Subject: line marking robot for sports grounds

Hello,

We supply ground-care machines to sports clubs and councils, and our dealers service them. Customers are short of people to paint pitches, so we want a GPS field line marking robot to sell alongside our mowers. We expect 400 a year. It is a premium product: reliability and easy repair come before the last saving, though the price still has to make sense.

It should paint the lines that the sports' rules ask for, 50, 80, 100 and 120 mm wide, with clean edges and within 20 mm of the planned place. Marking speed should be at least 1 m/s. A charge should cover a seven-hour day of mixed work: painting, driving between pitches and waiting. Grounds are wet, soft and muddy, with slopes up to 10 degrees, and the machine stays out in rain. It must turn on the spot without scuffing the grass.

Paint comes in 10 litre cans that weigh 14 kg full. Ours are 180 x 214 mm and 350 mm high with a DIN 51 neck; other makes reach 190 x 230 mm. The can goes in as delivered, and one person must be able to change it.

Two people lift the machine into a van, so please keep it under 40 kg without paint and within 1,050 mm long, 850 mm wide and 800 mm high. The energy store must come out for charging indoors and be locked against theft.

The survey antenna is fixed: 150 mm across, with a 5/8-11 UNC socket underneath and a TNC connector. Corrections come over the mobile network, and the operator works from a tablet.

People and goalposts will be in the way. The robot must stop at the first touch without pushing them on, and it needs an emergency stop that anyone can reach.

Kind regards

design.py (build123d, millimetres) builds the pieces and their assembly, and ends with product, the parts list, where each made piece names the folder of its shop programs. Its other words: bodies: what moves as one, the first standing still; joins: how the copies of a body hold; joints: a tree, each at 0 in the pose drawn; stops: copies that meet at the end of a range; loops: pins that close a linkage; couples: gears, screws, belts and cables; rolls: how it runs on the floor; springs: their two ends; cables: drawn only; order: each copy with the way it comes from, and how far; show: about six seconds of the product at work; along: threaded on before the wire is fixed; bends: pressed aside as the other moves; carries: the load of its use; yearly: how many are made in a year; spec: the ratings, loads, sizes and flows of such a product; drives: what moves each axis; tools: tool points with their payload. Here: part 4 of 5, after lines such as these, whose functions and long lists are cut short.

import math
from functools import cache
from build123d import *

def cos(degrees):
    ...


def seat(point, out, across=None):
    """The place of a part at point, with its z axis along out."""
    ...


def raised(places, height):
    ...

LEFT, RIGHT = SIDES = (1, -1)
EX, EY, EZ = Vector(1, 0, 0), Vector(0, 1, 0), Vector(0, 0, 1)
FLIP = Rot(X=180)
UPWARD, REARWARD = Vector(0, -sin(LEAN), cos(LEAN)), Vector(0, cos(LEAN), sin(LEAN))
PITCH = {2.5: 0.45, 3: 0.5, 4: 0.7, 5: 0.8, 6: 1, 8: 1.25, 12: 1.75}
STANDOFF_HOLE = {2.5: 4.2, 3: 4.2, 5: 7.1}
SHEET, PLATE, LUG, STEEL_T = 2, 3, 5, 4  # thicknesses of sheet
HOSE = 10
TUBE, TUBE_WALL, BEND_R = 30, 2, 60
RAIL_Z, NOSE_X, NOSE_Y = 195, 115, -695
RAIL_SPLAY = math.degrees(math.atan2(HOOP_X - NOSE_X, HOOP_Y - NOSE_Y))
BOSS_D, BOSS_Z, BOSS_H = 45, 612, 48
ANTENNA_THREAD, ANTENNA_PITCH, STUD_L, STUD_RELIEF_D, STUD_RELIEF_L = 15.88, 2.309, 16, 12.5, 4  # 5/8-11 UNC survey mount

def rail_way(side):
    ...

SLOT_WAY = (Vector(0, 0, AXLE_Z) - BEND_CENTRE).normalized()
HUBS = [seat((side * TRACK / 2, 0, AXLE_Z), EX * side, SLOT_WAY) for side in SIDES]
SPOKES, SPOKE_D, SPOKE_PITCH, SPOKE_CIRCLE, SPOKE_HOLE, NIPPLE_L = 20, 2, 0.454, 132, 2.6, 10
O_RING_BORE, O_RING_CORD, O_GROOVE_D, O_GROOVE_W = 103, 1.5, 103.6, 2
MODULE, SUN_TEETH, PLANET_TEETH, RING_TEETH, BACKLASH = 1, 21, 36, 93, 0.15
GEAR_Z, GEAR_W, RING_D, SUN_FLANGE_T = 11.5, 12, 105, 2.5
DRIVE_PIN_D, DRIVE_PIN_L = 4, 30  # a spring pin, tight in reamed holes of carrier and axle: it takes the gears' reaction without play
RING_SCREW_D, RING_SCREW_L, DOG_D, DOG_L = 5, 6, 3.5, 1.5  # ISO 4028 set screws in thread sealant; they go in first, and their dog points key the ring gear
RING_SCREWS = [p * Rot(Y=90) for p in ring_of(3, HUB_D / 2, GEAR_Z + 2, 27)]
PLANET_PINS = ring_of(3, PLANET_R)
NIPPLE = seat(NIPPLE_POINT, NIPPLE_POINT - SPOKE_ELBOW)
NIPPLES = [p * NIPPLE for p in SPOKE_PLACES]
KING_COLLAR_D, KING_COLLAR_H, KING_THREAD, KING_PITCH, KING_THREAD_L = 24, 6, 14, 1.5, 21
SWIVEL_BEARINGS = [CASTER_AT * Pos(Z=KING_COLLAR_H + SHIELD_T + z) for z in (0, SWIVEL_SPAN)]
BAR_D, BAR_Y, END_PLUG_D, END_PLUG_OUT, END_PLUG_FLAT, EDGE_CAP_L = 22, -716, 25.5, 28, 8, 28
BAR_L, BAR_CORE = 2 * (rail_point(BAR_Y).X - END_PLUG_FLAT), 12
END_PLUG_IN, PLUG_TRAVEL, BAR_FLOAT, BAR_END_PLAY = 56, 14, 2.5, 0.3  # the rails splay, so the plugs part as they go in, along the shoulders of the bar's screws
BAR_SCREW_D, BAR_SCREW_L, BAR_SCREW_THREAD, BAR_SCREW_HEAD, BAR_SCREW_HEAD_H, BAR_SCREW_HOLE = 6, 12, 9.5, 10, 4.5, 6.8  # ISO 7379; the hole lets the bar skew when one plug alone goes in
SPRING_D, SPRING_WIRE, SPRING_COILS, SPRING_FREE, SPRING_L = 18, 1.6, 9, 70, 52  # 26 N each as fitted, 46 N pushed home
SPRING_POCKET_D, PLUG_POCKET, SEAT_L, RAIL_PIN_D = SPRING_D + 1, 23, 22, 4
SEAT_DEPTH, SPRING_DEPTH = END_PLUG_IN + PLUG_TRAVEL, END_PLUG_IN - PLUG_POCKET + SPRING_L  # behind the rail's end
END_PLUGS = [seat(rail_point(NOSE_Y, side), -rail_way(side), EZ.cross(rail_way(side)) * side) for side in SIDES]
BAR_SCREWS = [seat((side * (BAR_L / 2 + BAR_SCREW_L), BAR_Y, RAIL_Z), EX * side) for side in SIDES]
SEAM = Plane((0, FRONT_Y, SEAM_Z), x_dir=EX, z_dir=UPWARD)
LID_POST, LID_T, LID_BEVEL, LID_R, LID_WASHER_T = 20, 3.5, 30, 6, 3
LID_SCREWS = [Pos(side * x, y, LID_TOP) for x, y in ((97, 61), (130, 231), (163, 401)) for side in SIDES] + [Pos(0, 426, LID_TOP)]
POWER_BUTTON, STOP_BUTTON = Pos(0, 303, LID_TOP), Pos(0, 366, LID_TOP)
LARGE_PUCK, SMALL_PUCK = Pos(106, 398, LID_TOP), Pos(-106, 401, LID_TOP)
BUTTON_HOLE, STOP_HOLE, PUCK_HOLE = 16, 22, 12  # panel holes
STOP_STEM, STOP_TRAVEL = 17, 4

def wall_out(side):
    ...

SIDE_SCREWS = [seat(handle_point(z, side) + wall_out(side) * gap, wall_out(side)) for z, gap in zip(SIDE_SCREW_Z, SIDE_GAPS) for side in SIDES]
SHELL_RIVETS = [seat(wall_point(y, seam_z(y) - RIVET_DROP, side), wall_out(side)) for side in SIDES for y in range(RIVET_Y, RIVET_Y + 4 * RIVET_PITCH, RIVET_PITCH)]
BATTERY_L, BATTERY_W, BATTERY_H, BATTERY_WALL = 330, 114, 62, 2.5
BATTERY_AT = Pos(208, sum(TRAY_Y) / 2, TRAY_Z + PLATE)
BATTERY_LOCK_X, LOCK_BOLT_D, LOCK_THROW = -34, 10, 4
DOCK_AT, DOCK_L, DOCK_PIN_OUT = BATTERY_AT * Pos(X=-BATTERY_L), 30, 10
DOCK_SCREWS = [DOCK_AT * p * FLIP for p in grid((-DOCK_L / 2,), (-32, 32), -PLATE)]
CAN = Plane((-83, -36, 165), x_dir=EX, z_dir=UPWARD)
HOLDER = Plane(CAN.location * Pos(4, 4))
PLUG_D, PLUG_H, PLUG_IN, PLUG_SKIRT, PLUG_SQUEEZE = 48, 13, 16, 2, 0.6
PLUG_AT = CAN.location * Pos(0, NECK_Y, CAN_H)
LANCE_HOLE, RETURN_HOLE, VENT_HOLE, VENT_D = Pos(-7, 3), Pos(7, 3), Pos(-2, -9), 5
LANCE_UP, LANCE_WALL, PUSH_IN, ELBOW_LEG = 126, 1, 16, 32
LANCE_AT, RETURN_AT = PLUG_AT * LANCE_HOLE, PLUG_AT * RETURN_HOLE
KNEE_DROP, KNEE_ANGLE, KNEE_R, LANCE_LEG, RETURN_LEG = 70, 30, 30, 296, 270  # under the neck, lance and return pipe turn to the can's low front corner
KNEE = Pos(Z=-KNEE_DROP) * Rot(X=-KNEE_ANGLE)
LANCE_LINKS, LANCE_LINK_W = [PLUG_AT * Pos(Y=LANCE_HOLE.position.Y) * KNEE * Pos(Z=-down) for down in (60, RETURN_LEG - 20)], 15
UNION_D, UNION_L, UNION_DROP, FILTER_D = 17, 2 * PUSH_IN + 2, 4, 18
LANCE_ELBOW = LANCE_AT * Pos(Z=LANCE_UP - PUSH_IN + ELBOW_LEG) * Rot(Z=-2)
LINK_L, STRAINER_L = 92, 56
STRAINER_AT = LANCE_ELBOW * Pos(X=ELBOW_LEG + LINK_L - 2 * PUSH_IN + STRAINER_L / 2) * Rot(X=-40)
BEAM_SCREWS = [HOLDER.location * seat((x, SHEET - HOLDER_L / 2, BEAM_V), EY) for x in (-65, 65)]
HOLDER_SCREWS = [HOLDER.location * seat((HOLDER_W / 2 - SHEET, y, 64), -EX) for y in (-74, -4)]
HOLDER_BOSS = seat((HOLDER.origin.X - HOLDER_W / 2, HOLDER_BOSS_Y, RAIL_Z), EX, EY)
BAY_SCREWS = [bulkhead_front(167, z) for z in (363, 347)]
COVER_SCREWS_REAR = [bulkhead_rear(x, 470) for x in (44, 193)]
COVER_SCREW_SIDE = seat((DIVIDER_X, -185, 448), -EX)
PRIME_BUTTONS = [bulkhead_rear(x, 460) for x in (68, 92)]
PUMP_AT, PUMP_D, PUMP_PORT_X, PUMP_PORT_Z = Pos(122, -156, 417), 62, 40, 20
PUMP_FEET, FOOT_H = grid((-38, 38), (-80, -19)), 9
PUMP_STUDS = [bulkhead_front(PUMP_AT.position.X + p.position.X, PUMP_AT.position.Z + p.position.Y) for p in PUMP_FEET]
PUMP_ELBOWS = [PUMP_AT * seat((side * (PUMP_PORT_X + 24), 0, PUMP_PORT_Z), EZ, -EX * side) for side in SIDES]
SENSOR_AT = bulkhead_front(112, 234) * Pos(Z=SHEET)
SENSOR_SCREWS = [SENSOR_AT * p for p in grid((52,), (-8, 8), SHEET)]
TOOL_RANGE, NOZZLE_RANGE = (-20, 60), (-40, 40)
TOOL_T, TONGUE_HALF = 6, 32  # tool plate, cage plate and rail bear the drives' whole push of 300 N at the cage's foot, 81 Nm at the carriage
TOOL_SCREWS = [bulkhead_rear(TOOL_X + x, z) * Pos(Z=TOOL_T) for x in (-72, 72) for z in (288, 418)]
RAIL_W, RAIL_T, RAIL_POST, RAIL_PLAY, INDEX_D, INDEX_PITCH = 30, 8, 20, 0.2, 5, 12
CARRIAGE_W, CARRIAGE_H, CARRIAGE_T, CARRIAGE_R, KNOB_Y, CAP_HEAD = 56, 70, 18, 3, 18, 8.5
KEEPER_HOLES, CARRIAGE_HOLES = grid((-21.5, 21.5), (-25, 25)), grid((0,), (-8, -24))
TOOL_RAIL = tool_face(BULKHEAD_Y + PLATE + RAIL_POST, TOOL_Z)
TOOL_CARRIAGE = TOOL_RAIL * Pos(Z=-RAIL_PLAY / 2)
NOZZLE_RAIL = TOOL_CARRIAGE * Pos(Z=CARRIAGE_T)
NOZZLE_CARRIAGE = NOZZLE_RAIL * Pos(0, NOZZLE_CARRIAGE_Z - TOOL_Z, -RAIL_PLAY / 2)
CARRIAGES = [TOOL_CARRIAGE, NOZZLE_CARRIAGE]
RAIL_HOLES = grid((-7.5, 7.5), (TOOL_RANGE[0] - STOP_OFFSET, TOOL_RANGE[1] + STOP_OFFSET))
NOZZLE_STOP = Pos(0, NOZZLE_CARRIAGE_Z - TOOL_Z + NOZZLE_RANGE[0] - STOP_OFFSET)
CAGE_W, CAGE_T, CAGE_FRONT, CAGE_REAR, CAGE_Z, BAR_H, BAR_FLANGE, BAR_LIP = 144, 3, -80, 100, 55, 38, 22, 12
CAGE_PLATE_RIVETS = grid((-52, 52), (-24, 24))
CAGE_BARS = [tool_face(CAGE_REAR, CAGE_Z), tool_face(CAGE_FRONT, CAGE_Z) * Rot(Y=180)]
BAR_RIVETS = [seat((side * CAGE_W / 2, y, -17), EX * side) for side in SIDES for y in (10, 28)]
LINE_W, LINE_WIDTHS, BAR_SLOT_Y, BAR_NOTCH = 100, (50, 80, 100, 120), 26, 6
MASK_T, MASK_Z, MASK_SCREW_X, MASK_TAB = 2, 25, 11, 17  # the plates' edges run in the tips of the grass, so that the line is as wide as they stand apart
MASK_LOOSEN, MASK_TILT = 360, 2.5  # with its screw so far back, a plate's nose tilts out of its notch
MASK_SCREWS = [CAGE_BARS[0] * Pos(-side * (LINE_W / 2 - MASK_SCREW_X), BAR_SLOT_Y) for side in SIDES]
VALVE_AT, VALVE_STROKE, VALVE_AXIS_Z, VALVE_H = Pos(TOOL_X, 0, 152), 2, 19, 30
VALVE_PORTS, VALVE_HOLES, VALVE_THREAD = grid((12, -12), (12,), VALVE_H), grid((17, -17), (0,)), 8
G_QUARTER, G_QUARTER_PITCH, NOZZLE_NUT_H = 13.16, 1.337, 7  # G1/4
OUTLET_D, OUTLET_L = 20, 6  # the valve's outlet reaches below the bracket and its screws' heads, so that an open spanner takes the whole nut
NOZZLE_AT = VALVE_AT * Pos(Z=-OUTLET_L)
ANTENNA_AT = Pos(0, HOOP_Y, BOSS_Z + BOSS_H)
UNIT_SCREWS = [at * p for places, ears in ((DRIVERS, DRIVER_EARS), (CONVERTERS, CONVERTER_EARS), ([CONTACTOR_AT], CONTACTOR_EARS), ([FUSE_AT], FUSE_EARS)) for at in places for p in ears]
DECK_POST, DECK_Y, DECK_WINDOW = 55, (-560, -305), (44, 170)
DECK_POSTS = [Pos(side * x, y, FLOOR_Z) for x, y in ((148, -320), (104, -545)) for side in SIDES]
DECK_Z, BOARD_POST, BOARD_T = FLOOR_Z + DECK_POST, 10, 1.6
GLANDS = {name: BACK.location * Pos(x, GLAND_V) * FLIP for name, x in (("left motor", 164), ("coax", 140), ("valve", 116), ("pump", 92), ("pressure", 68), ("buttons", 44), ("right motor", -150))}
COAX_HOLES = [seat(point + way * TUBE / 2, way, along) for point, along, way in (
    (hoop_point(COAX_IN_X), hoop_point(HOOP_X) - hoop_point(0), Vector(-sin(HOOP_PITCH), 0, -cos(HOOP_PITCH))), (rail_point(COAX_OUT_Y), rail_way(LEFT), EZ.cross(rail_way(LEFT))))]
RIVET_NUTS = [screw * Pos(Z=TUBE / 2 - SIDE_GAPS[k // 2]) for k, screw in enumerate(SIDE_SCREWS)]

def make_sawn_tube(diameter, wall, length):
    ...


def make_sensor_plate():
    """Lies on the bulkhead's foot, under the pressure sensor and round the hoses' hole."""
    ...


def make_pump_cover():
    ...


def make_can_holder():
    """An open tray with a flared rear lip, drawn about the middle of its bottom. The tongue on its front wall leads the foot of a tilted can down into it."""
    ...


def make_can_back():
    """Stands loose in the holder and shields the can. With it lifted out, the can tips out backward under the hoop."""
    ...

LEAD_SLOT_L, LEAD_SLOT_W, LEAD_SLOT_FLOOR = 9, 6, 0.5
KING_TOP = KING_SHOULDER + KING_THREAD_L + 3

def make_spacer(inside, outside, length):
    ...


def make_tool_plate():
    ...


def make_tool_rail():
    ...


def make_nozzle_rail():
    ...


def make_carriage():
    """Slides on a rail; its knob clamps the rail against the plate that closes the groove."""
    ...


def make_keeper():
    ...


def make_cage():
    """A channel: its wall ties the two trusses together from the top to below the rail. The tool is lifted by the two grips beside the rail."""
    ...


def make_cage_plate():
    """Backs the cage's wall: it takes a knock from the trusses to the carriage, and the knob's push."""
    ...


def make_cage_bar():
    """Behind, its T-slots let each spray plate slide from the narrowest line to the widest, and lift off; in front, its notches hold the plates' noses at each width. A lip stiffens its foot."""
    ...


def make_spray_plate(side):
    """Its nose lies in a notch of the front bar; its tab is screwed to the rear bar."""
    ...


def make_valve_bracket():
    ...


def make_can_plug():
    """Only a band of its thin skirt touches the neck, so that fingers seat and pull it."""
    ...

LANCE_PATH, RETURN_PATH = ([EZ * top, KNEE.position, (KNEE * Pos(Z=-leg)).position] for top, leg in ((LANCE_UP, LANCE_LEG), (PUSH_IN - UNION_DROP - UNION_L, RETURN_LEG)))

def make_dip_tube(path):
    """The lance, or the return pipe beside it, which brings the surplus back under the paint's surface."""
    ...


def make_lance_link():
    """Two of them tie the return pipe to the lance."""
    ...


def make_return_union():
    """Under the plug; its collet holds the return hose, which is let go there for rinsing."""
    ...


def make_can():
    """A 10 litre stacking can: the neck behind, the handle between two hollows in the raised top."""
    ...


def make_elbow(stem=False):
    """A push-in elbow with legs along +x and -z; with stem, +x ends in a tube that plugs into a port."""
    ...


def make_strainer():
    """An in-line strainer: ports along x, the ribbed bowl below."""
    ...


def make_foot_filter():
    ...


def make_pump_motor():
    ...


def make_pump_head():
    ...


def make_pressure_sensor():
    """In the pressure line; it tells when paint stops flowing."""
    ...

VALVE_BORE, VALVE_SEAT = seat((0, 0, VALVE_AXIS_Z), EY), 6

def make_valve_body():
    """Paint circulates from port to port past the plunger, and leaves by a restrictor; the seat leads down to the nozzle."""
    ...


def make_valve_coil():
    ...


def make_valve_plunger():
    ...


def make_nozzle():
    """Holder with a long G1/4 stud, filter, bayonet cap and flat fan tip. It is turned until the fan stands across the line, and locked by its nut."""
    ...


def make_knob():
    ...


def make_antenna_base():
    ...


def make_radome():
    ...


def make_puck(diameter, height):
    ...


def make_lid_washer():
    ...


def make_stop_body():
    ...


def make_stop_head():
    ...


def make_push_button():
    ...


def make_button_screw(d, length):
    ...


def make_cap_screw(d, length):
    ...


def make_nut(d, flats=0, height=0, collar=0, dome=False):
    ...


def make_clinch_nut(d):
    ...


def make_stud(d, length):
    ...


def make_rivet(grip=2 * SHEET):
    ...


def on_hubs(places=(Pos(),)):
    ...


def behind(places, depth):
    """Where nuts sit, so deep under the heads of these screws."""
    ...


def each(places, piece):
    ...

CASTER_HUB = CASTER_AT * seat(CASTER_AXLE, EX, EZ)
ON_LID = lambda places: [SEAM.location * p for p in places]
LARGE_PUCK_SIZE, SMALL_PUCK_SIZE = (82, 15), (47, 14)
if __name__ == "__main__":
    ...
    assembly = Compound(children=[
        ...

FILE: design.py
        *each(ON_LID(LID_SCREWS), make_lid_washer()),  # Lid washer
        *each(ON_LID(raised(LID_SCREWS, LID_WASHER_T)), make_button_screw(5, 16)),  # Lid screw
        SEAM.location * STOP_BUTTON * make_stop_body(),  # Stop button body-1
        SEAM.location * STOP_BUTTON * make_stop_head(),  # Stop button head-1
        *each(ON_LID(behind([STOP_BUTTON], LID_T)), make_nut(STOP_HOLE, 27, 5)),  # Stop button nut
        SEAM.location * POWER_BUTTON * make_push_button(),  # Power button-1
        SEAM.location * LARGE_PUCK * make_puck(*LARGE_PUCK_SIZE),  # Cellular antenna-1
        SEAM.location * SMALL_PUCK * make_puck(*SMALL_PUCK_SIZE),  # Tablet antenna-1
        *each(ON_LID(behind([LARGE_PUCK, SMALL_PUCK], LID_T)), make_nut(PUCK_HOLE, 17, 5)),  # Antenna nut
        PRIME_BUTTONS[0] * make_push_button(),  # Yellow button-1
        PRIME_BUTTONS[1] * make_push_button(),  # Blue button-1
        *each(ON_LID(behind([POWER_BUTTON], LID_T)) + behind(PRIME_BUTTONS, PLATE), make_nut(BUTTON_HOLE, 19, 3)),  # Button nut
        ANTENNA_AT * make_antenna_base(),  # Antenna base-1
        ANTENNA_AT * make_radome(),  # Radome-1

        *each(raised(PUMP_STUDS, -PLATE), make_stud(4, 20)),  # Pump stud
        *each(PUMP_STUDS, make_spacer(4.2, 16, FOOT_H)),  # Pump foot
        PUMP_AT * make_pump_motor(),  # Pump motor-1
        PUMP_AT * make_pump_head(),  # Pump head-1
        *each(raised(PUMP_STUDS, FOOT_H + SHEET), make_nut(4, collar=1.8)),  # Pump nut
        *each(PUMP_ELBOWS, make_elbow(stem=True)),  # Pump elbow
        Location() * make_sensor_plate(),  # Sensor plate-1
        SENSOR_AT * make_pressure_sensor(),  # Pressure sensor-1
        *each(SENSOR_SCREWS, make_button_screw(5, 10)),  # Sensor screw
        *each(behind(SENSOR_SCREWS, 2 * SHEET + PLATE), make_clinch_nut(5)),  # Sensor nut
        Location() * make_pump_cover(),  # Pump cover-1
        *each([*COVER_SCREWS_REAR, COVER_SCREW_SIDE], make_button_screw(5, 8)),  # Cover screw
        *each(behind([*COVER_SCREWS_REAR, COVER_SCREW_SIDE], PLATE + SHEET), make_clinch_nut(5)),  # Cover nut

        HOLDER.location * make_can_holder(),  # Can holder-1
        HOLDER.location * make_can_back(),  # Can back-1
        *each(BEAM_SCREWS + raised([HOLDER_BOSS], SHEET), make_button_screw(5, 8)),  # Beam screw
        *each(HOLDER_SCREWS, make_button_screw(5, 8)),  # Holder screw
        *each(behind(HOLDER_SCREWS, SHEET + PLATE), make_clinch_nut(5)),  # Holder nut
        CAN.location * make_can(),  # Paint can-1
        PLUG_AT * make_can_plug(),  # Can plug-1
        LANCE_AT * make_dip_tube(LANCE_PATH),  # Lance-1
        LANCE_AT * KNEE * Pos(Z=-LANCE_LEG) * make_foot_filter(),  # Foot filter-1
        RETURN_AT * make_dip_tube(RETURN_PATH),  # Return pipe-1

        RETURN_AT * Pos(Z=-UNION_DROP - UNION_L / 2) * make_return_union(),  # Return union-1
        *each(LANCE_LINKS, make_lance_link()),  # Lance link
        PLUG_AT * VENT_HOLE * Pos(Z=-PLUG_IN) * make_sawn_tube(VENT_D, 1, 56),  # Vent tube-1
        LANCE_ELBOW * make_elbow(),  # Lance elbow-1
        LANCE_ELBOW * seat((ELBOW_LEG - PUSH_IN, 0, 0), EX) * make_sawn_tube(HOSE, 1.2, LINK_L),  # Strainer hose-1
        STRAINER_AT * make_strainer(),  # Strainer-1

        Location() * make_tool_plate(),  # Tool plate-1
        *each(TOOL_SCREWS, make_button_screw(5, 16)),  # Tool screw
        *each(behind(TOOL_SCREWS, TOOL_T + PLATE), make_nut(5, height=4, collar=6, dome=True)),  # Tool nut
        *each(BAY_SCREWS, make_button_screw(5, 10)),  # Bay screw
        *each([TOOL_RAIL * p for p in raised(RAIL_HOLES, -RAIL_POST)], make_spacer(5, STANDOFF_HOLE[5], RAIL_POST)),  # Rail standoff
        TOOL_RAIL * make_tool_rail(),  # Tool rail-1
        *each([TOOL_RAIL * p for p in raised(RAIL_HOLES, RAIL_T)], make_cap_screw(5, 20)),  # Tool rail screw
        *each(CARRIAGES, make_carriage()),  # Carriage
        *each([at * Pos(0, KNOB_Y, RAIL_T + RAIL_PLAY / 2) for at in CARRIAGES], make_knob()),  # Knob
        Location() * make_cage(),  # Cage-1
        NOZZLE_CARRIAGE * make_keeper(),  # Keeper-1
        TOOL_CARRIAGE * Pos(Z=-CAGE_T - TOOL_T) * make_cage_plate(),  # Cage plate-1
        *each([TOOL_CARRIAGE * p for p in CAGE_PLATE_RIVETS], make_rivet(CAGE_T + TOOL_T)),  # Cage plate rivet
        *each([TOOL_CARRIAGE * p for p in behind(KEEPER_HOLES, CAGE_T + TOOL_T)], make_button_screw(4, 20)),  # Cage screw
        *each([NOZZLE_CARRIAGE * p for p in behind(KEEPER_HOLES, SHEET)], make_button_screw(4, 12)),  # Keeper screw
        NOZZLE_RAIL * make_nozzle_rail(),  # Nozzle rail-1
        *each([NOZZLE_RAIL * p for p in raised(CARRIAGE_HOLES, RAIL_T)], make_cap_screw(5, 16)),  # Nozzle rail screw
        NOZZLE_RAIL * NOZZLE_STOP * Pos(Z=RAIL_T) * make_cap_screw(5, 6),  # Stop screw-1
        Location() * make_valve_bracket(),  # Valve bracket-1
        *each([NOZZLE_CARRIAGE * p for p in raised(CARRIAGE_HOLES, CARRIAGE_T + SHEET)], make_button_screw(5, 10)),  # Bracket screw
        VALVE_AT * make_valve_body(),  # Valve body-1
        VALVE_AT * make_valve_coil(),  # Valve coil-1
        VALVE_AT * make_valve_plunger(),  # Valve plunger-1
        *each([VALVE_AT * p for p in behind(VALVE_HOLES, SHEET)], make_button_screw(4, 8)),  # Valve screw
        NOZZLE_AT * make_nozzle(),  # Nozzle-1
        NOZZLE_AT * FLIP * make_nut(G_QUARTER, 17, NOZZLE_NUT_H),  # Nozzle nut-1
        *each(CAGE_BARS, make_cage_bar()),  # Cage bar
        *each([bar * p for bar in CAGE_BARS for p in BAR_RIVETS], make_rivet(CAGE_T + SHEET)),  # Cage rivet
        Location() * make_spray_plate(LEFT),  # Left spray plate-1
        Location() * make_spray_plate(RIGHT),  # Right spray plate-1
        *each(behind(MASK_SCREWS, SHEET + MASK_T), make_clinch_nut(5)),  # Plate nut
        *each(MASK_SCREWS, make_button_screw(5, 10)),  # Plate screw
    ])


# ---- What each piece is
WHITE, BLACK, STEEL = "white paint", "black plastic", "stainless steel"
TUBE_ALLOY, SHEET_ALLOY, BAR_ALLOY, STAINLESS = "aluminium 6063-T6", "aluminium 5052-H32", "aluminium 6061-T6", "stainless steel 304"


def thread(d, start, end, male=False, pitch=0):
    return {"male": male, "d": d, "pitch": pitch or PITCH[d], "from": list(start), "to": list(end)}


def thread_at(d, place, z0, z1, male=False, pitch=0):
    return thread(d, (place * Pos(Z=z0)).position, (place * Pos(Z=z1)).position, male, pitch)


def made(material, finish, *names, **more):
    return {name: {"folder": name.lower().replace(" ", "_"), "material": material, "finish": finish, **more} for name in names}


def standard(size, *names, finish=STEEL, **more):
    return {name: {"bought": size, "finish": finish, **more} for name in names}


def unit(name, bought, finish, material, grams, **more):
    return {name: {"bought": bought, "finish": finish, "material": material, "grams": grams, **more}}


def bearing(size, name):
    return standard(f"BEARING {size}", f"{name} inner", f"{name} outer")


def panel_nut(name, d, pitch, height, material="PA6", finish=BLACK):
    return unit(name, f"panel nut M{d}x{pitch}", finish, material, 3, threads=[thread_at(d, Pos(), 0, height, pitch=pitch)])


def push_button(name, colour, finish):
    return unit(name, f"sealed push button 16 mm, {colour}, 24 V 2 A", finish, STAINLESS, 18, threads=[thread_at(BUTTON_HOLE, Pos(), 0, -16, True, 1)])


MOTOR, GEAR_SET = "frameless outer-rotor brushless motor 36 V 250 W, 0.5 Nm/A, with Hall board and thermistor", "planetary gear set, module 1, 21-36-93"
PACK, PUMP = "lithium-ion battery pack 36 V 17.4 Ah with protection board, thermistor and key switch", "diaphragm pump 24 V 45 W, 4 bar, 3 l/min"
VALVE, ANTENNA, STOP = "solenoid valve 24 V 6 W, normally shut, with through manifold and return restrictor", "multi-band GNSS antenna 5 V", "emergency stop button 22 mm, two closed contacts, 10 A"
CASTER_WHEEL, DOCK = "caster wheel 170 x 50 with treaded tyre", "three-pole battery dock 36 V 40 A"

PIECES = {
    **made(TUBE_ALLOY, WHITE, "Left side tube", "Right side tube", "Left guard", "Right guard", "Handle", "Front cross tube", "Middle cross tube", "Holster"),
    **made(BAR_ALLOY, WHITE, "Antenna boss", threads=[thread_at(ANTENNA_THREAD, Pos(Z=BOSS_H), STUD_RELIEF_L, STUD_L, True, ANTENNA_PITCH)]),
    **made(BAR_ALLOY, WHITE, "Holder boss"),
    **made(SHEET_ALLOY, WHITE, "Holster bottom", "Dropout", "Left inner dropout", "Right inner dropout", "Caster plate", "Floor tab", "Rear beam", "Battery roof", "Bulkhead", "Divider", "Battery tray",
           "Floor", "Rear wall", "Shell", "Shell side", "Sensor plate", "Pump cover", "Can holder", "Can back", "Tool plate", "Cage", "Cage plate"),
    **made(SHEET_ALLOY, "aluminium", "Lid frame", "Electronics tray"),
    **made("wear steel 450 HB", "zinc steel", "Torque plate", "Shoulder washer"),
    **made(STAINLESS, STEEL, "Tool rail", "Nozzle rail", "Keeper", "Valve bracket", "Cage bar", "Left spray plate", "Right spray plate", "Lance", "Return pipe", "Lance link", "Bumper spring"),
    **made("stainless steel 303", STEEL, "Swivel spacer", "Wheel spacer", "Lid sleeve"),
    **made(BAR_ALLOY, "aluminium", "Hub cover", "Rotor bell", "Swivel housing", "Dirt shield", "Carriage", "Front bar"),
    **made("aluminium A356", "aluminium", "Hub shell"),
    **made("alloy steel 42CrMo4", "zinc steel", "Axle"),
    **made("steel C45", "blackened steel", "Carrier", "Planet pin"),
    **made("mild steel S235", "black paint", "Fork crown", "Fork leg", "Scraper"),
    **made("structural steel S355", "black paint", "King pin", threads=[thread_at(KING_THREAD, Pos(), KING_TOP - KING_THREAD_L, KING_TOP, True, KING_PITCH)]),
    **made("acetal (POM)", BLACK, "End plug", "Spring seat", "Battery guide", "Top guide"),
    **made("ASA", "white plastic", "Lid", "Wheel disc"),
    **made("foam", "dark grey foam", "Lid gasket"),
    **made("rubber EPDM", "dark grey rubber", "Can plug"),
    **made("FR4", "green plastic", "Controller board"),

    **unit("Stator", MOTOR, "steel", "electrical steel M270-35A", 540), **unit("Winding", MOTOR, "copper", "copper", 330), **unit("Hall board", MOTOR, "green plastic", "FR4", 8),
    **unit("Magnet ring", MOTOR, "blackened steel", "steel", 235),
    **unit("Sun gear", GEAR_SET, "blackened steel", "case-hardening steel 16MnCr5", 48), **unit("Planet gear", GEAR_SET, "#e8e0c0 plastic", "PA6", 10), **unit("Ring gear", GEAR_SET, "steel", "sintered steel", 158),
    **unit("Lead grommet", f"oval silicone grommet {LEAD_SLOT_L} x {LEAD_SLOT_W}", "black rubber", "silicone", 0.2),
    **unit("Stator key", "parallel key DIN 6885 A 5x5x10", "steel", "steel C45", 2), **unit("Lip seal", "radial shaft seal 15x26x4", "black rubber", "rubber NBR", 3),
    **unit("Circlip", "circlip DIN 471 15x1", "blackened steel", "spring steel", 0.7, flexible=True), **unit("Shim", "shim ring DIN 988 15x21x1", "steel", "steel", 1.3),
    **unit("Pin clip", "circlip DIN 471 8x0.8", "blackened steel", "spring steel", 0.2, flexible=True), **unit("Planet clip", "circlip DIN 472 22x1", "blackened steel", "spring steel", 1.1, flexible=True),
    **unit("Ring screw", f"dog point set screw ISO 4028 M{RING_SCREW_D}x{RING_SCREW_L}", STEEL, STAINLESS, 0.6, threads=[thread_at(RING_SCREW_D, Pos(), 0, DOG_L - RING_SCREW_L, True)]),
    **unit("Drive pin", f"heavy coiled spring pin ISO 8748 {DRIVE_PIN_D}x{DRIVE_PIN_L}", "blackened steel", "spring steel", 2.2),
    **standard(f"ORING {O_RING_BORE}x{O_RING_CORD}", "Cover O-ring", finish="black rubber"),
    **bearing("6902", "Rotor bearing"), **bearing("608", "Planet bearing"), **bearing("6002", "Hub bearing"), **bearing("6003", "Swivel bearing"), **bearing("608", "Caster bearing"),
    **unit("Spoke", "bicycle spoke 2 x 85", STEEL, STAINLESS, 2.5, flexible=True, threads=[thread_at(SPOKE_D, NIPPLE, 0, -NIPPLE_L, True, SPOKE_PITCH)]),
    **unit("Nipple", "spoke nipple 2 x 12", STEEL, "brass", 1, threads=[thread_at(SPOKE_D, Pos(), 2, -NIPPLE_L, pitch=SPOKE_PITCH)]),
    **unit("Rim", "bicycle rim 305 x 21, 20 holes", "#2c2c2e paint", "aluminium 6063-T6", 420),
    **unit("Tyre", "knobby bicycle tyre 50-305 with tube", "#28282a rubber", "rubber NR", 780),
    **unit("Caster rim", CASTER_WHEEL, BLACK, "PA6-GF30", 130), **unit("Caster tyre", CASTER_WHEEL, "black rubber", "rubber NR", 520),
    **unit("Axle washer", "wedge-lock washer pair M12, 13 x 19.5 x 2", STEEL, STAINLESS, 3), **standard("ISO4032 M12x1.25", "Axle nut"),
    **unit("Lid washer", "stepped sealing washer 5.3 x 18 with bonded EPDM lip", STEEL, STAINLESS, 3),
    **unit("Rivet nut", "blind rivet nut M6", STEEL, STAINLESS, 4, threads=[thread_at(6, Pos(), 0, -14)]), **unit("Spacer rivet nut", "blind rivet nut M6 with spacer head", STEEL, STAINLESS, 7, threads=[thread_at(6, Pos(), 4, -14)]),
    **unit("Bar tie", "cable tie 4.8 mm", BLACK, "PA6", 1, flexible=True), **unit("Hoop tie", "cable tie 4.8 mm", BLACK, "PA6", 1, flexible=True),
    **unit("Switching edge", f"round safety switching edge {BAR_D} x {BAR_CORE}, 24 V, with end resistor and lead", "#2c2c30 rubber", "rubber EPDM", 60),
    **unit("Bar screw", f"shoulder screw ISO 7379 {BAR_SCREW_D}x{BAR_SCREW_L}, M5", "blackened steel", STAINLESS, 6, threads=[thread_at(5, Pos(Z=-BAR_SCREW_L), 0, -BAR_SCREW_THREAD, True)]),
    **unit("Seat pin", f"heavy coiled spring pin ISO 8748 {RAIL_PIN_D}x{TUBE}", STEEL, "stainless spring steel 301", 2.2),
    **unit("Plug pin", f"heavy coiled spring pin ISO 8748 {RAIL_PIN_D}x{TUBE}", STEEL, "stainless spring steel 301", 2.2),
    **unit("Seam sealant", "MS polymer seam sealant", "white rubber", "rubber", 55),
    **unit("Tray post", "hexagon spacer M4 x 55, male and female", "brass", "brass", 17, threads=[thread_at(4, Pos(), 0, -6, True), thread_at(4, Pos(), DECK_POST, DECK_POST - 10)]),

    **unit("Battery case", PACK, BLACK, "PC-ABS V0", 650), **unit("Battery cells", PACK, "#3a7a4a plastic", "lithium-ion cells", 3130), **unit("Battery key", PACK, "dark grey plastic", "PA6", 20),
    **unit("Lock bolt", PACK, STEEL, STAINLESS, 10),
    **unit("Hose grommet", "thin grommet 20 x 22 x 5", "white rubber", "silicone", 1), **unit("Coax grommet", "thin rubber grommet 10 x 13 x 2", "black rubber", "rubber EPDM", 0.5),
    **unit("Motor plug", "sealed in-line motor connector, 9 poles, 20 A", BLACK, "PVC", 12),
    **unit("Roof grommet", "rubber grommet 10 x 20 x 3", "black rubber", "rubber EPDM", 3), **unit("Dock pin", DOCK, "brass", "brass", 6),
    **unit("Battery dock", DOCK, BLACK, "PA6-GF30 V0", 120, threads=[thread_at(5, DOCK_AT.inverse() * p, -PLATE, -PLATE - 12) for p in DOCK_SCREWS]),
    **unit("Motor driver", "brushless motor driver 36 V 15 A with CAN, enable, thermistor input and short-circuit brake", "black paint", "aluminium", 310),
    **unit("Converter 24 V", "DC converter 36 V to 24 V 15 A with enable input", "aluminium", "aluminium", 320), **unit("Converter 5 V", "DC converter 36 V to 5 V 5 A with enable input", "aluminium", "aluminium", 270),
    **unit("Contactor", "DC contactor 48 V 50 A with precharge and mirror contact, coil 24 V 2 W", BLACK, "PBT-GF30 V0", 130), **unit("Fuse holder", "fuse holder with 30 A fuse and branch fuses", BLACK, "PBT-GF30 V0", 50),
    **unit("Pump relay", "circuit board relay 16 A, coil 24 V 0.4 W", BLACK, "PBT-GF30 V0", 14),
    **unit("Computer", "single-board computer 5 V 6 W with radio", "green plastic", "FR4", 50), **unit("RTK receiver", "RTK GNSS receiver module 5 V 1 W", "#20408a plastic", "FR4", 30),
    **unit("Modem", "LTE modem module 5 V 2 W", "green plastic", "FR4", 30), **unit("Inertial unit", "inertial sensor module 3.3 V", "#d86a1a paint", "aluminium", 15),
    **unit("Antenna base", ANTENNA, "#2a2a2c paint", "aluminium", 290, threads=[thread_at(ANTENNA_THREAD, Pos(), 0, STUD_L + 2, pitch=ANTENNA_PITCH)]), **unit("Radome", ANTENNA, "#eeeef6 plastic", "ASA", 120),
    **unit("Cellular antenna", "LTE puck antenna 82 mm", "#38383e plastic", "ASA", 110, threads=[thread_at(PUCK_HOLE, Pos(), 0, -16, True, 1)]),
    **unit("Tablet antenna", "2.4 GHz puck antenna 47 mm", "#38383e plastic", "ASA", 50, threads=[thread_at(PUCK_HOLE, Pos(), 0, -16, True, 1)]),
    **unit("Stop button body", STOP, "chrome", "zinc", 45, threads=[thread_at(STOP_HOLE, Pos(), 0, -16, True, 1)]), **unit("Stop button head", STOP, "#f0330f plastic", "PC", 10),
    **push_button("Power button", "steel", STEEL), **push_button("Yellow button", "yellow", "yellow plastic"), **push_button("Blue button", "blue", "blue plastic"),
    **panel_nut("Stop button nut", STOP_HOLE, 1, 5), **panel_nut("Antenna nut", PUCK_HOLE, 1, 5), **panel_nut("Button nut", BUTTON_HOLE, 1, 3, STAINLESS, STEEL),
    **panel_nut("Gland nut", 12, 1.5, 5), **panel_nut("Battery gland nut", 16, 1.5, 5), **standard("GLAND M12", "Gland", finish=BLACK), **standard("GLAND M16", "Battery gland", finish=BLACK),

    **unit("Paint can", "10 litre paint can with DIN 51 neck", "white plastic", "HDPE", 450),
    **unit("Pump motor", PUMP, "#9fb4b8 paint", "steel", 1050), **unit("Pump head", PUMP, BLACK, "PP", 260), **unit("Pump foot", "rubber pump foot 16 x 9", "black rubber", "rubber EPDM", 2),
    **unit("Pump elbow", "push-in stem elbow 10 mm", BLACK, "acetal (POM)", 16), **unit("Lance elbow", "push-in elbow 10 mm", BLACK, "acetal (POM)", 18),
    **unit("Strainer", "in-line strainer 50 mesh, push-in 10 mm", BLACK, "PP", 55), **unit("Foot filter", "suction foot filter, push-in 10 mm", BLACK, "PP", 8),
    **unit("Return union", "push-in straight union 10 mm with locking clips", BLACK, "acetal (POM)", 8),
    **unit("Strainer hose", "clear PU hose 10 x 7.6, cut to length", "clear", "TPU", 4), **unit("Vent tube", "blue PU tube 5 x 3, cut to length", "#4a6fd0 plastic", "TPU", 1),
    **unit("Pressure sensor", "in-line pressure sensor 5 V, 10 bar, push-in 10 mm", "light grey plastic", "PP", 70),
    **unit("Valve body", VALVE, STEEL, "stainless steel 316", 300, threads=[thread_at(G_QUARTER, Pos(Z=-OUTLET_L), 0, 10, pitch=G_QUARTER_PITCH), *(thread_at(4, p, 0, VALVE_THREAD) for p in VALVE_HOLES)]),
    **unit("Valve coil", VALVE, BLACK, "PA6-GF30", 130), **unit("Valve plunger", VALVE, STEEL, "stainless steel 430", 15),
    **unit("Nozzle", "flat fan nozzle 80 degrees, 0.6 l/min, with bayonet cap and filter, G1/4", BLACK, "acetal (POM)", 20, threads=[thread_at(G_QUARTER, Pos(), -NOZZLE_NUT_H - 1, 8, True, G_QUARTER_PITCH)]),
    **unit("Nozzle nut", "sealing lock nut G1/4 with PTFE ring", STEEL, STAINLESS, 6, threads=[thread_at(G_QUARTER, Pos(), 0, NOZZLE_NUT_H, pitch=G_QUARTER_PITCH)]),
    **unit("Knob", "star knob 32 mm with M8 x 20 screw", BLACK, "PA6-GF30", 25, threads=[thread_at(8, Pos(), 0, 20, True)]),

    **standard("ISO7380 M3x8", "Board screw", "Inertial unit screw"), **standard("ISO7380 M3x10", "Guide screw"), **standard("ISO7380 M4x8", "Unit screw", "Tray post screw", "Rear wall screw", "Valve screw"),
    **standard("ISO7380 M4x12", "Hub screw", "Keeper screw"), **standard("ISO7380 M4x20", "Cage screw"), **standard("ISO7380 M4x6", "Scraper screw"),
    **standard("ISO7380 M5x8", "Front screw", "Holder screw", "Beam screw", "Tray screw", "Disc screw", "Cover screw"), **standard("ISO7380 M5x10", "Sensor screw", finish="blackened steel"),
    **standard("ISO7380 M5x10", "Floor screw", "Plate screw", "Bay screw", "Bracket screw"), **standard("ISO7380 M5x12", "Dock screw"), **standard("ISO7380 M5x16", "Swivel screw", "Lid screw", "Tool screw"),
    **standard("ISO7380 M6x20", "Side screw"), **standard("ISO7380 M8x85", "Caster bolt"), **standard("ISO10642 M3x10", "Sun screw"),
    **standard("ISO4762 M2.5x8", "Computer screw"), **standard("ISO4762 M5x6", "Stop screw"), **standard("ISO4762 M5x16", "Nozzle rail screw"), **standard("ISO4762 M5x20", "Tool rail screw"),
    **standard("ISO4762 M5x10", "Torque screw", finish="blackened steel"),
    **standard(f"ISO10511 M{KING_THREAD}x{KING_PITCH}", "King nut"), **standard("ISO10511 M8", "Caster nut"), **standard("ISO10511 M4", "Pump nut"), **standard("DIN1587 M5", "Tool nut", finish=WHITE),
    **standard("CLINCH M3", "Inertial unit nut"), **standard("CLINCH M4", "Floor nut", "Rear wall nut"), **standard("CLINCH M5", "Front nut", "Sensor nut", "Cover nut", "Holder nut", "Tray nut"),
    **standard("CLINCH M5", "Plate nut", material="hardened stainless steel A286"),  # the grade that is made for stainless sheet
    **standard(f"STANDOFF M3x{BOARD_POST}", "Board standoff"), **standard(f"STANDOFF M2.5x{BOARD_POST}", "Computer standoff"), **standard(f"STANDOFF M5x{LID_POST}", "Lid standoff"),
    **standard(f"STANDOFF M5x{RAIL_POST}", "Rail standoff"), **standard("STUD M4x20", "Pump stud"), **standard("RIVET 4x4", "Shell rivet", finish=WHITE),
    **standard(f"RIVET 4x{CAGE_T + SHEET}", "Cage rivet", finish=WHITE), **standard(f"RIVET 4x{CAGE_T + TOOL_T}", "Cage plate rivet"),
}


def copies(name, count, first=1):
    return [f"{name}-{k}" for k in range(first, first + count)]


def of_wheel(wheel, **counts):
    """The copies that belong to wheel 0 (left) or 1 (right)."""
    return [copy for name, count in counts.items() for copy in copies(name.replace("_", " ").replace("O ring", "O-ring"), count, wheel * count + 1)]


def join(kind, host, *others):
    return [[other, host, kind] for other in others]


def paired(kind, firsts, seconds):
    return [[a, b, kind] for a, b in zip(firsts, seconds)]


# ---- Bodies, joins and joints
WHEELS, PLANET_BODIES, RAILS = ("left", "right"), [f"planet {k}" for k in range(1, 7)], ("Left side tube-1", "Right side tube-1")
BODIES = {
    "frame": ["Left side tube-1"],
    **{f"{side} wheel": of_wheel(w, Hub_shell=1, Hub_cover=1, Cover_O_ring=1, Hub_screw=6, Hub_bearing_outer=2, Lip_seal=2, Ring_gear=1, Ring_screw=3, Spoke=SPOKES, Nipple=SPOKES, Rim=1, Tyre=1, Wheel_disc=1, Disc_screw=6) for w, side in enumerate(WHEELS)},
    **{f"{side} rotor": of_wheel(w, Rotor_bell=1, Magnet_ring=1, Rotor_bearing_outer=2, Sun_gear=1, Sun_screw=3) for w, side in enumerate(WHEELS)},
    **{body: [f"Planet gear-{k}", f"Planet bearing outer-{k}", f"Planet clip-{k}"] for k, body in enumerate(PLANET_BODIES, 1)},
    "fork": ["Fork crown-1", *copies("Fork leg", 2), "Scraper-1", "King pin-1", "King nut-1", "Caster bolt-1", "Caster nut-1", *copies("Scraper screw", 2), "Swivel spacer-1", "Dirt shield-1", *copies("Swivel bearing inner", 2),
             *copies("Wheel spacer", 3), *copies("Caster bearing inner", 2)],
    "caster wheel": ["Caster rim-1", "Caster tyre-1", *copies("Caster bearing outer", 2)],
    "tool": ["Carriage-1", "Knob-1", "Cage-1", "Cage plate-1", "Nozzle rail-1", "Stop screw-1", *copies("Cage screw", 4), *copies("Cage plate rivet", 4), *copies("Nozzle rail screw", 2), *copies("Cage bar", 2), *copies("Cage rivet", 8)],
    "nozzle": ["Carriage-2", "Knob-2", "Keeper-1", "Valve bracket-1", "Valve body-1", "Valve coil-1", "Nozzle-1", "Nozzle nut-1", *copies("Keeper screw", 4), *copies("Bracket screw", 2), *copies("Valve screw", 2)],
    "bumper": ["Front bar-1", "Switching edge-1", *copies("Bar screw", 2), *copies("Bar tie", 2)],
    "left plug": ["End plug-1"],
    "right plug": ["End plug-2"],
    "plunger": ["Valve plunger-1"],
    "stop button": ["Stop button head-1"],
    "battery": ["Battery case-1", "Battery cells-1", "Battery key-1"],
    "lock bolt": ["Lock bolt-1"],
    "left plate": ["Left spray plate-1", "Plate nut-1"],
    "right plate": ["Right spray plate-1", "Plate nut-2"],
    "left screw": ["Plate screw-1"],
    "right screw": ["Plate screw-2"],
}

JOINS = [
    # TIG welds of the frame
    *(weld for w, side in enumerate(("Left", "Right")) for weld in (
        *join("weld", f"{side} side tube-1", "Antenna boss-1", "Front cross tube-1", "Middle cross tube-1", "Rear beam-1", "Caster plate-1", "Handle-1", "Battery roof-1", f"{side} guard-1",
              f"Floor tab-{w + 1}", f"Floor tab-{w + 3}", f"{side} inner dropout-1"),
        *join("weld", f"{side} guard-1", f"Dropout-{w + 1}"))),
    *join("weld", "Holster-1", "Right side tube-1", "Holster bottom-1"), *join("weld", "Bulkhead-1", "Left side tube-1", "Divider-1"), *join("weld", "Divider-1", "Rear beam-1"),
    *join("weld", "Right side tube-1", "Holder boss-1"), *join("weld", "Front cross tube-1", "Caster plate-1"),
    *(weld for tube in ("Lance-1", "Return pipe-1") for weld in join("weld", tube, *copies("Lance link", 2))),
    *join("weld", "Shell-1", "Shell side-1"), *join("weld", "Fork crown-1", "King pin-1", *copies("Fork leg", 2)),
    # nuts, studs and standoffs set into sheet and tube
    *join("press", "Handle-1", *copies("Rivet nut", 2), *copies("Spacer rivet nut", 2)),
    *join("press", "Floor-1", *copies("Front nut", 2), *copies("Floor nut", len(UNIT_SCREWS + DECK_POSTS))), *join("press", "Rear wall-1", *copies("Rear wall nut", 3)),
    *join("press", "Electronics tray-1", *copies("Board standoff", 12), *copies("Computer standoff", 4), *copies("Inertial unit nut", 2)),
    *join("press", "Lid frame-1", *copies("Lid standoff", 7)), *join("press", "Bulkhead-1", *copies("Pump stud", 4), *copies("Sensor nut", 2)), *join("press", "Divider-1", *copies("Holder nut", 2)),
    *join("press", "Battery tray-1", *copies("Tray nut", 4)), *join("press", "Pump cover-1", *copies("Cover nut", 3)), *join("press", "Tool plate-1", *copies("Rail standoff", 4)),
    *paired("press", copies("Plate nut", 2), ("Left spray plate-1", "Right spray plate-1")),
    # hub motors and wheels; the inner rings of rotor and planets are push fits, each between a shoulder and a circlip
    *(fit for w in (0, 1) for fit in (
        *join("press", f"Axle-{w + 1}", *of_wheel(w, Stator=1, Lead_grommet=1, Drive_pin=1)),
        *join("press", f"Axle-{w + 1}", *of_wheel(w, Hub_bearing_inner=2)),  # push fits, so that cover and shell slide off for service
        *join("press", f"Rotor bell-{w + 1}", *of_wheel(w, Rotor_bearing_outer=2)), *join("glue", f"Rotor bell-{w + 1}", f"Magnet ring-{w + 1}"),
        *join("press", f"Carrier-{w + 1}", *of_wheel(w, Planet_pin=3, Drive_pin=1)),
        *join("press", f"Hub cover-{w + 1}", f"Hub bearing outer-{2 * w + 1}", f"Lip seal-{2 * w + 1}"),
        *join("press", f"Hub shell-{w + 1}", f"Hub bearing outer-{2 * w + 2}", f"Lip seal-{2 * w + 2}", f"Ring gear-{w + 1}"))),
    *paired("press", copies("Planet bearing outer", 6), copies("Planet gear", 6)), *paired("snap", copies("Pin clip", 6), copies("Planet pin", 6)),
    # caster, front bar, battery, lid and paint circuit
    *join("press", "Swivel housing-1", *copies("Swivel bearing outer", 2)), *join("press", "Caster rim-1", *copies("Caster bearing outer", 2)),
    *paired("press", copies("Seat pin", 2), RAILS), *paired("press", copies("Plug pin", 2), RAILS), *join("press", "Lid-1", *copies("Lid sleeve", len(LID_SCREWS))),
    *join("tie", "Switching edge-1", *copies("Bar tie", 2)), *join("tie", "Right side tube-1", "Hoop tie-1"),
    *join("glue", "Lid frame-1", "Lid gasket-1"), *join("glue", "Seam sealant-1", "Floor-1", "Rear wall-1", "Shell-1", "Shell side-1"),
    *join("rests", "Can holder-1", "Paint can-1", "Can back-1"), *join("press", "Can plug-1", "Paint can-1", "Lance-1", "Vent tube-1"),
    *join("press", "Lance-1", "Foot filter-1", "Lance elbow-1"), *join("press", "Return pipe-1", "Return union-1"), *join("press", "Strainer hose-1", "Lance elbow-1", "Strainer-1"), *join("press", "Pump head-1", *copies("Pump elbow", 2)),
    *join("press", "Pump motor-1", "Pump head-1"), *join("press", "Battery case-1", "Battery key-1"),
    *join("glue", "Controller board-1", "Pump relay-1"),  # soldered
    *paired("glue", copies("Hall board", 2), copies("Stator", 2)), *join("stake", "Cage bar-1", *copies("Cage rivet", 4)), *join("stake", "Cage bar-2", *copies("Cage rivet", 4, 5)),
]


def hinge(name, parent, body, place, axis=EX):
    return {"name": name, "type": "hinge", "on": parent, "moves": body, "at": list(place.position), "axis": list(axis)}


def slide(name, parent, body, place, axis, travel, **more):
    return {"name": name, "type": "slide", "on": parent, "moves": body, "at": list(place.position), "axis": list(axis), "range": list(travel), **more}


PLATE_RANGE = [(w - LINE_W) / 2 for w in (LINE_WIDTHS[0], LINE_WIDTHS[-1])]
PLATE_TILTS = [-side * MASK_TILT for side in SIDES]
BAR_TRAVEL = PLUG_TRAVEL * cos(RAIL_SPLAY)
JOINTS = [
    *(hinge(f"{side} {part}", "frame", f"{side} {part}", hub) for side, hub in zip(WHEELS, HUBS) for part in ("wheel", "rotor")),
    *(hinge(body, "frame", body, place) for body, place in zip(PLANET_BODIES, on_hubs(raised(PLANET_PINS, GEAR_Z + GEAR_W / 2)))),
    hinge("swivel", "frame", "fork", SWIVEL_BEARINGS[0], EZ), hinge("caster wheel", "fork", "caster wheel", CASTER_HUB),
    slide("tool height", "frame", "tool", TOOL_CARRIAGE, EZ, TOOL_RANGE, holds_by=["Knob-1", "Tool rail-1"]),
    slide("nozzle height", "tool", "nozzle", NOZZLE_CARRIAGE, EZ, NOZZLE_RANGE, holds_by=["Knob-2", "Nozzle rail-1"]),
    slide("stop button", "frame", "stop button", SEAM.location * STOP_BUTTON, -UPWARD, (0, STOP_TRAVEL), holds_by=["Stop button head-1", "Stop button body-1"]),
    slide("battery", "frame", "battery", BATTERY_AT, EX, (0, BATTERY_L + 30), comes_out=True, after={"battery lock": LOCK_THROW}, holds_by=["Lock bolt-1", "Battery tray-1"]),
    slide("battery lock", "battery", "lock bolt", BATTERY_AT * Pos(X=BATTERY_LOCK_X), EZ, (0, LOCK_THROW), holds_by=["Lock bolt-1", "Battery case-1"]),
    slide("bumper", "frame", "bumper", Pos(0, BAR_Y, RAIL_Z), EY, (0, BAR_TRAVEL)),
    *(slide(f"{side} plug", "frame", f"{side} plug", END_PLUGS[w] * Pos(Z=-END_PLUG_IN / 2), rail_way(SIDES[w]), (0, PLUG_TRAVEL)) for w, side in enumerate(WHEELS)),
    slide("valve", "nozzle", "plunger", VALVE_AT * VALVE_BORE, EY, (0, VALVE_STROKE)),
    *({"name": f"{side} plate", "type": "turn-slide", "on": "tool", "moves": f"{side} plate", "at": [MASK_SCREWS[w].position.X, CAGE_REAR - SHEET, CAGE_Z + BAR_H], "axis": list(EX * SIDES[w]),
       "range": {"slide": PLATE_RANGE, "turn": sorted((0, PLATE_TILTS[w]))}, "after": {f"{side} screw": MASK_LOOSEN, f"{side} plate.turn": PLATE_TILTS[w]}, "holds_by": [f"Plate screw-{w + 1}", "Cage bar-1"]} for w, side in enumerate(WHEELS)),
    *({**hinge(f"{side} screw", f"{side} plate", f"{side} screw", MASK_SCREWS[w], EY), "type": "screw", "pitch": PITCH[5], "range": [0, MASK_LOOSEN]} for w, side in enumerate(WHEELS)),
]
STOPS = [{"joint": joint, "at": at, "between": list(pair)} for joint, ends, pairs in (
    ("tool height", TOOL_RANGE, (("Carriage-1", "Tool rail screw-1"), ("Carriage-1", "Tool rail screw-3"))),
    ("nozzle height", NOZZLE_RANGE, (("Carriage-2", "Stop screw-1"), ("Keeper-1", "Carriage-1"))),
    *((f"{side} plug", (0, PLUG_TRAVEL), ((f"End plug-{n}", f"Plug pin-{n}"), (f"End plug-{n}", f"Spring seat-{n}"))) for n, side in enumerate(WHEELS, 1)),
    ("valve", (0, VALVE_STROKE), [("Valve plunger-1", "Valve body-1")] * 2), ("stop button", (STOP_TRAVEL,), [("Stop button head-1", "Stop button body-1")]),
    ("battery", (0,), [("Battery case-1", "Battery dock-1")]), ("battery lock", (LOCK_THROW,), [("Lock bolt-1", "Battery case-1")]),
    ("left plate.slide", PLATE_RANGE, [("Plate screw-1", "Cage bar-1")] * 2), ("right plate.slide", PLATE_RANGE, [("Plate screw-2", "Cage bar-1")] * 2)) for at, pair in zip(ends, pairs)]
LOOPS = [{"between": [f"{side} plug", "bumper"], "type": "slot", "at": list(screw.position), "axis": list(EZ), "along": list(EX)} for side, screw in zip(WHEELS, BAR_SCREWS)]

SPRINGS = [{"copy": f"Bumper spring-{w + 1}", "from": ["frame", list((END_PLUGS[w] * Pos(Z=-SPRING_DEPTH)).position)], "to": [f"{side} plug", list((END_PLUGS[w] * Pos(Z=SPRING_L - SPRING_DEPTH)).position)]}
           for w, side in enumerate(WHEELS)]
COUPLES = [
    *({"follows": body, "drive": f"{WHEELS[k // 3]} wheel", "ratio": RING_TEETH / PLANET_TEETH, "between": [f"Planet gear-{k + 1}", f"Ring gear-{k // 3 + 1}"], "unit": True} for k, body in enumerate(PLANET_BODIES)),
    *({"follows": f"{side} rotor", "drive": PLANET_BODIES[3 * w], "ratio": -PLANET_TEETH / SUN_TEETH, "between": [f"Sun gear-{w + 1}", f"Planet gear-{3 * w + 1}"], "unit": True} for w, side in enumerate(WHEELS)),
]


# ---- Order of assembly
def put(names, way=None, travel=40, **more):
    step = {"put": [names] if isinstance(names, str) else names, **more}
    return {**step, "from": list(way), "travel": travel} if way else step


def axis_of(place):
    return place.z_axis.direction


def along_axes(name, places, travel=30, first=1):
    """Each copy comes along its own z axis; those that share a direction go in together."""
    steps = {}
    for copy, place in zip(copies(name, len(places), first), places):
        steps.setdefault(tuple(round(v, 6) for v in axis_of(place)), []).append(copy)
    return [put(names, way, travel) for way, names in steps.items()]


def group(name, steps, way=None, travel=40, **more):
    return [{"group": name, "steps": steps}, put(f"@{name}", way, travel, **more)]


def rings(name, number):
    return [f"{name} inner-{number}", f"{name} outer-{number}"]


def wheel_order(w):
    side, out, n = WHEELS[w], EX * SIDES[w], w + 1
    rotor = [put(f"Rotor bell-{n}"), put(f"Magnet ring-{n}", -out), put(rings("Rotor bearing", 2 * n), -out), put(rings("Rotor bearing", 2 * n - 1), -out)]
    carrier = [put(f"Carrier-{n}"), put(of_wheel(w, Planet_pin=3), -out),
               *(step for k in range(3 * w + 1, 3 * w + 4) for step in group(f"planet {k}", [put(f"Planet gear-{k}"), put(rings("Planet bearing", k), out), put(f"Planet clip-{k}", out)], -out, 30)),
               put(of_wheel(w, Pin_clip=3), -out, 20)]
    shell = [put(f"Hub shell-{n}"), put(rings("Hub bearing", 2 * n), -out, 90), put(f"Lip seal-{2 * n}", out),
             *along_axes("Ring screw", [HUBS[w] * p for p in RING_SCREWS], first=3 * w + 1), put(f"Ring gear-{n}", -out, 80)]
    cover = [put(f"Hub cover-{n}"), put(rings("Hub bearing", 2 * n - 1), out), put(f"Lip seal-{2 * n - 1}", -out), put(f"Cover O-ring-{n}", out)]
    wheel = [put(f"Axle-{n}"), put([f"Stator key-{n}", f"Lead grommet-{n}"], HUBS[w].y_axis.direction, 20), put(of_wheel(w, Stator=1, Winding=1, Hall_board=1), out, 120),
             *group(f"{side} rotor", rotor, out, 120), put(f"Circlip-{n}", out, 90), put(f"Sun gear-{n}", out, 90), put(of_wheel(w, Sun_screw=3), out),
             *group(f"{side} carrier", carrier, out, 90), put(f"Drive pin-{n}", HUBS[w].y_axis.direction, 60), put(f"Shim-{n}", out, 70),
             *group(f"{side} hub shell", shell, out, 130), *group(f"{side} hub cover", cover, -out, 60), put(of_wheel(w, Hub_screw=6), -out),
             put(of_wheel(w, Spoke=SPOKES), in_place="threaded"), put(f"Rim-{n}", out, 120), *along_axes("Nipple", [HUBS[w] * p for p in NIPPLES], first=w * SPOKES + 1),
             put(f"Tyre-{n}", out, 120), put(f"Wheel disc-{n}", out, 80), put(of_wheel(w, Disc_screw=6), out), put(f"Shoulder washer-{3 * n - 2}", out), put(f"Shoulder washer-{3 * n - 1}", -out)]
    return [*group(f"{side} wheel", wheel, SLOT_WAY, 420), put(f"Torque plate-{n}", out), put(f"Torque screw-{n}", out),
            put(f"Axle washer-{2 * n - 1}", out), put(f"Axle nut-{2 * n - 1}", out),
            put(f"Shoulder washer-{3 * n}", -out, 20), put(f"Axle washer-{2 * n}", -out, 20), put(f"Axle nut-{2 * n}", -out, 18), put(f"Motor plug-{n}", -out, 20)]


FRAME_ORDER = [
    put("Left side tube-1"), put("Antenna boss-1", -EX), put(["Front cross tube-1", "Middle cross tube-1", "Rear beam-1"], -EX),
    *group("right side", [put("Right side tube-1"), *group("holster", [put("Holster-1"), put("Holster bottom-1", -EZ)], EY, 60)], -EX, 60),
    put("Caster plate-1", EZ), put(copies("Floor tab", 4), EZ), put("Handle-1", UPWARD, 60), put("Left guard-1", EX, 60), put("Right guard-1", -EX, 60),
    put([*copies("Dropout", 2), "Left inner dropout-1", "Right inner dropout-1"], SLOT_WAY, 60),
    put("Holder boss-1", EX), put("Battery roof-1", -EZ), put("Divider-1", UPWARD, 80), put("Bulkhead-1", -EY, 50),
    *along_axes("Rivet nut", RIVET_NUTS[:2]), *along_axes("Spacer rivet nut", RIVET_NUTS[2:]), put(copies("Pump stud", 4), EY), put(copies("Sensor nut", 2), EY), put(copies("Holder nut", 2), EX),
    *along_axes("Coax grommet", COAX_HOLES, 15), put(copies("Seat pin", 2), -EZ)]
CASTER_ORDER = [
    *group("swivel", [put("Swivel housing-1"), put(rings("Swivel bearing", 1), -EZ), put("Swivel spacer-1", EZ, 70), put(rings("Swivel bearing", 2), EZ)], -EZ, 90), put(copies("Swivel screw", 4), EZ),
    *group("fork", [put("Fork crown-1"), put("King pin-1", EZ), put("Fork leg-1", EX), put("Fork leg-2", -EX), put("Dirt shield-1", EZ, 100)], -EZ, 110), put("King nut-1", EZ),
    *group("caster wheel", [put(["Caster rim-1", "Caster tyre-1"]), put(rings("Caster bearing", 1), EX), put("Wheel spacer-2", -EX), put(rings("Caster bearing", 2), -EX),
                            put("Wheel spacer-1", -EX), put("Wheel spacer-3", EX)], -EZ, 130),
    put("Scraper-1", EY, 130), put("Caster bolt-1", EX, 100), put("Caster nut-1", -EX), put("Scraper screw-1", EX), put("Scraper screw-2", -EX),
    *(step for name in ("Spring seat", "Bumper spring", "End plug") for step in along_axes(name, END_PLUGS, SEAT_DEPTH + SEAT_L + 5)), put(copies("Plug pin", 2), -EZ),
    *group("bumper", [put("Front bar-1"), put("Switching edge-1", EX, 220)], -EY), *along_axes("Bar screw", BAR_SCREWS), put(copies("Bar tie", 2), in_place="tied")]
PUMP_ORDER = [
    put("Sensor plate-1", path=[[0, -24, 0], [0, 0, 300]]), put(copies("Pump foot", 4), -EY, 20), *group("pump", [put(["Pump motor-1", "Pump head-1"]), put("Pump elbow-1", EX), put("Pump elbow-2", -EX)], -EY, 20), put(copies("Pump nut", 4), -EY, 20),
    put("Pressure sensor-1", -EY, 20), put(copies("Sensor screw", 2), -EY), put("Hose grommet-1", -EY, 20),
    put(["Yellow button-1", "Blue button-1"], EY), put(copies("Button nut", 2, 2), -EY, 24)]
TOOL_ORDER = [
    *group("tool plate", [put("Tool plate-1"), put(copies("Rail standoff", 4), -EY)], EY, 40),
    put(copies("Tool screw", 4), EY), put(copies("Tool nut", 4), -EY, 15), put(copies("Bay screw", 2), -EY, 15),
    *group("tool on its rail", [put("Cage-1"), put("Cage plate-1", -EY), put(copies("Cage plate rivet", 4), EY), put("Carriage-1", EY), put(copies("Cage screw", 4), -EY),
                                put("Cage bar-1", -EZ), put("Cage bar-2", -EZ),
                                *along_axes("Cage rivet", [bar * p for bar in CAGE_BARS for p in BAR_RIVETS]), put("Tool rail-1", EZ, 160), put("Knob-1", EY)], EY, 120),
    put(copies("Tool rail screw", 4), EY),
    *group("nozzle on its rail", [put("Carriage-2"), put("Keeper-1", -EY), put(copies("Keeper screw", 4), -EY), put("Valve bracket-1", EY), put(copies("Bracket screw", 2), EY),
                                  put("Nozzle rail-1", EZ, 160), put("Stop screw-1", EY), put("Knob-2", EY), put(["Valve body-1", "Valve coil-1", "Valve plunger-1"], path=[[0, 0, OUTLET_L + 1], [0, 60, 0]]),
                                  put(copies("Valve screw", 2), -EZ, 20), *group("nozzle and nut", [put("Nozzle-1"), put("Nozzle nut-1", EZ)], -EZ)], EY, 200),
    put(copies("Nozzle rail screw", 2), EY),
    *(step for w, side in enumerate(("Left", "Right")) for step in group(f"{WHEELS[w]} plate", [put(f"{side} spray plate-1"), put(f"Plate nut-{w + 1}", -EY)], path=[[0, 0, 62], [0, 220, 0]])),
    put(copies("Plate screw", 2), EY)]
FLOOR_ORDER = [
    put("Roof grommet-1", EZ), put("Top guide-1", -EZ), put(copies("Guide screw", 2, 5), EZ),
    *group("battery tray", [put("Battery tray-1"), put(copies("Tray nut", 4), -EZ, 20), put(copies("Battery guide", 2), EZ, 30), put(copies("Guide screw", 4), -EZ),
                            put(["Battery dock-1", *copies("Dock pin", 3)], -EX, 120), put(copies("Dock screw", 2), -EZ)], -EZ, 90), put(copies("Tray screw", 4), EZ),
    *group("floor", [put("Floor-1"), put(copies("Front nut", 2), EY), put(copies("Floor nut", len(UNIT_SCREWS + DECK_POSTS)), -EZ), put("Battery gland-1", EZ), put("Battery gland nut-1", -EZ),
                     put(f"Gland-{len(GLANDS) + 1}", EZ), put(f"Gland nut-{len(GLANDS) + 1}", -EZ)], UPWARD, 60),
    *group("rear wall", [put("Rear wall-1"), put(copies("Rear wall nut", 3), REARWARD), put(copies("Gland", len(GLANDS)), REARWARD), put(copies("Gland nut", len(GLANDS)), -REARWARD, 12)],
           path=[list(UPWARD * 28), [0, -8, 0], list(UPWARD * 48)]),
    put(copies("Floor screw", 4), EZ)]
HOUSING_ORDER = [
    put([*copies("Motor driver", 2), "Converter 24 V-1", "Converter 5 V-1", "Contactor-1", "Fuse holder-1"], EZ, 60), put(copies("Unit screw", len(UNIT_SCREWS)), EZ),
    put(copies("Tray post", 4), EZ),
    *group("electronics", [put("Electronics tray-1"), put(copies("Board standoff", 12) + copies("Computer standoff", 4) + copies("Inertial unit nut", 2), -EZ),
                           *group("controller board", [put("Controller board-1"), put("Pump relay-1", EZ)], EZ), put(["Computer-1", "RTK receiver-1", "Modem-1", "Inertial unit-1"], EZ),
                           put(copies("Board screw", 12) + copies("Computer screw", 4) + copies("Inertial unit screw", 2), EZ)], EZ, 60), put(copies("Tray post screw", 4), EZ),
    *group("shell", [put("Shell-1"), put("Shell side-1", wall_out(RIGHT)), *group("lid frame", [put("Lid frame-1"), put(copies("Lid standoff", 7), -UPWARD)], REARWARD, 200), *along_axes("Shell rivet", SHELL_RIVETS)], UPWARD, 280),
    put(copies("Front screw", 2), -EY), *along_axes("Side screw", SIDE_SCREWS), put(copies("Rear wall screw", 3), -REARWARD), put("Seam sealant-1", in_place="poured"), put("Lid gasket-1", UPWARD),
    *group("lid", [put("Lid-1"), put(copies("Lid sleeve", len(LID_SCREWS)), -UPWARD), put(["Stop button body-1", "Stop button head-1"], UPWARD, 60), put(["Power button-1", "Cellular antenna-1", "Tablet antenna-1"], UPWARD),
                   put(["Stop button nut-1", "Button nut-1", *copies("Antenna nut", 2)], -UPWARD, 60)], UPWARD, 60),
    put(copies("Lid washer", 7), UPWARD), put(copies("Lid screw", 7), UPWARD)]
COVER_ORDER = [
    *group("pump cover", [put("Pump cover-1"), *along_axes("Cover nut", behind([*COVER_SCREWS_REAR, COVER_SCREW_SIDE], 0), 15)], EZ, 50), put(copies("Cover screw", 2), EY), put("Cover screw-3", -EX),
    put("Can holder-1", UPWARD, 100), put(copies("Beam screw", 2), REARWARD), put("Beam screw-3", EX), put(copies("Holder screw", 2), -EX)]
UP_THE_LEG = axis_of(LANCE_AT * KNEE)
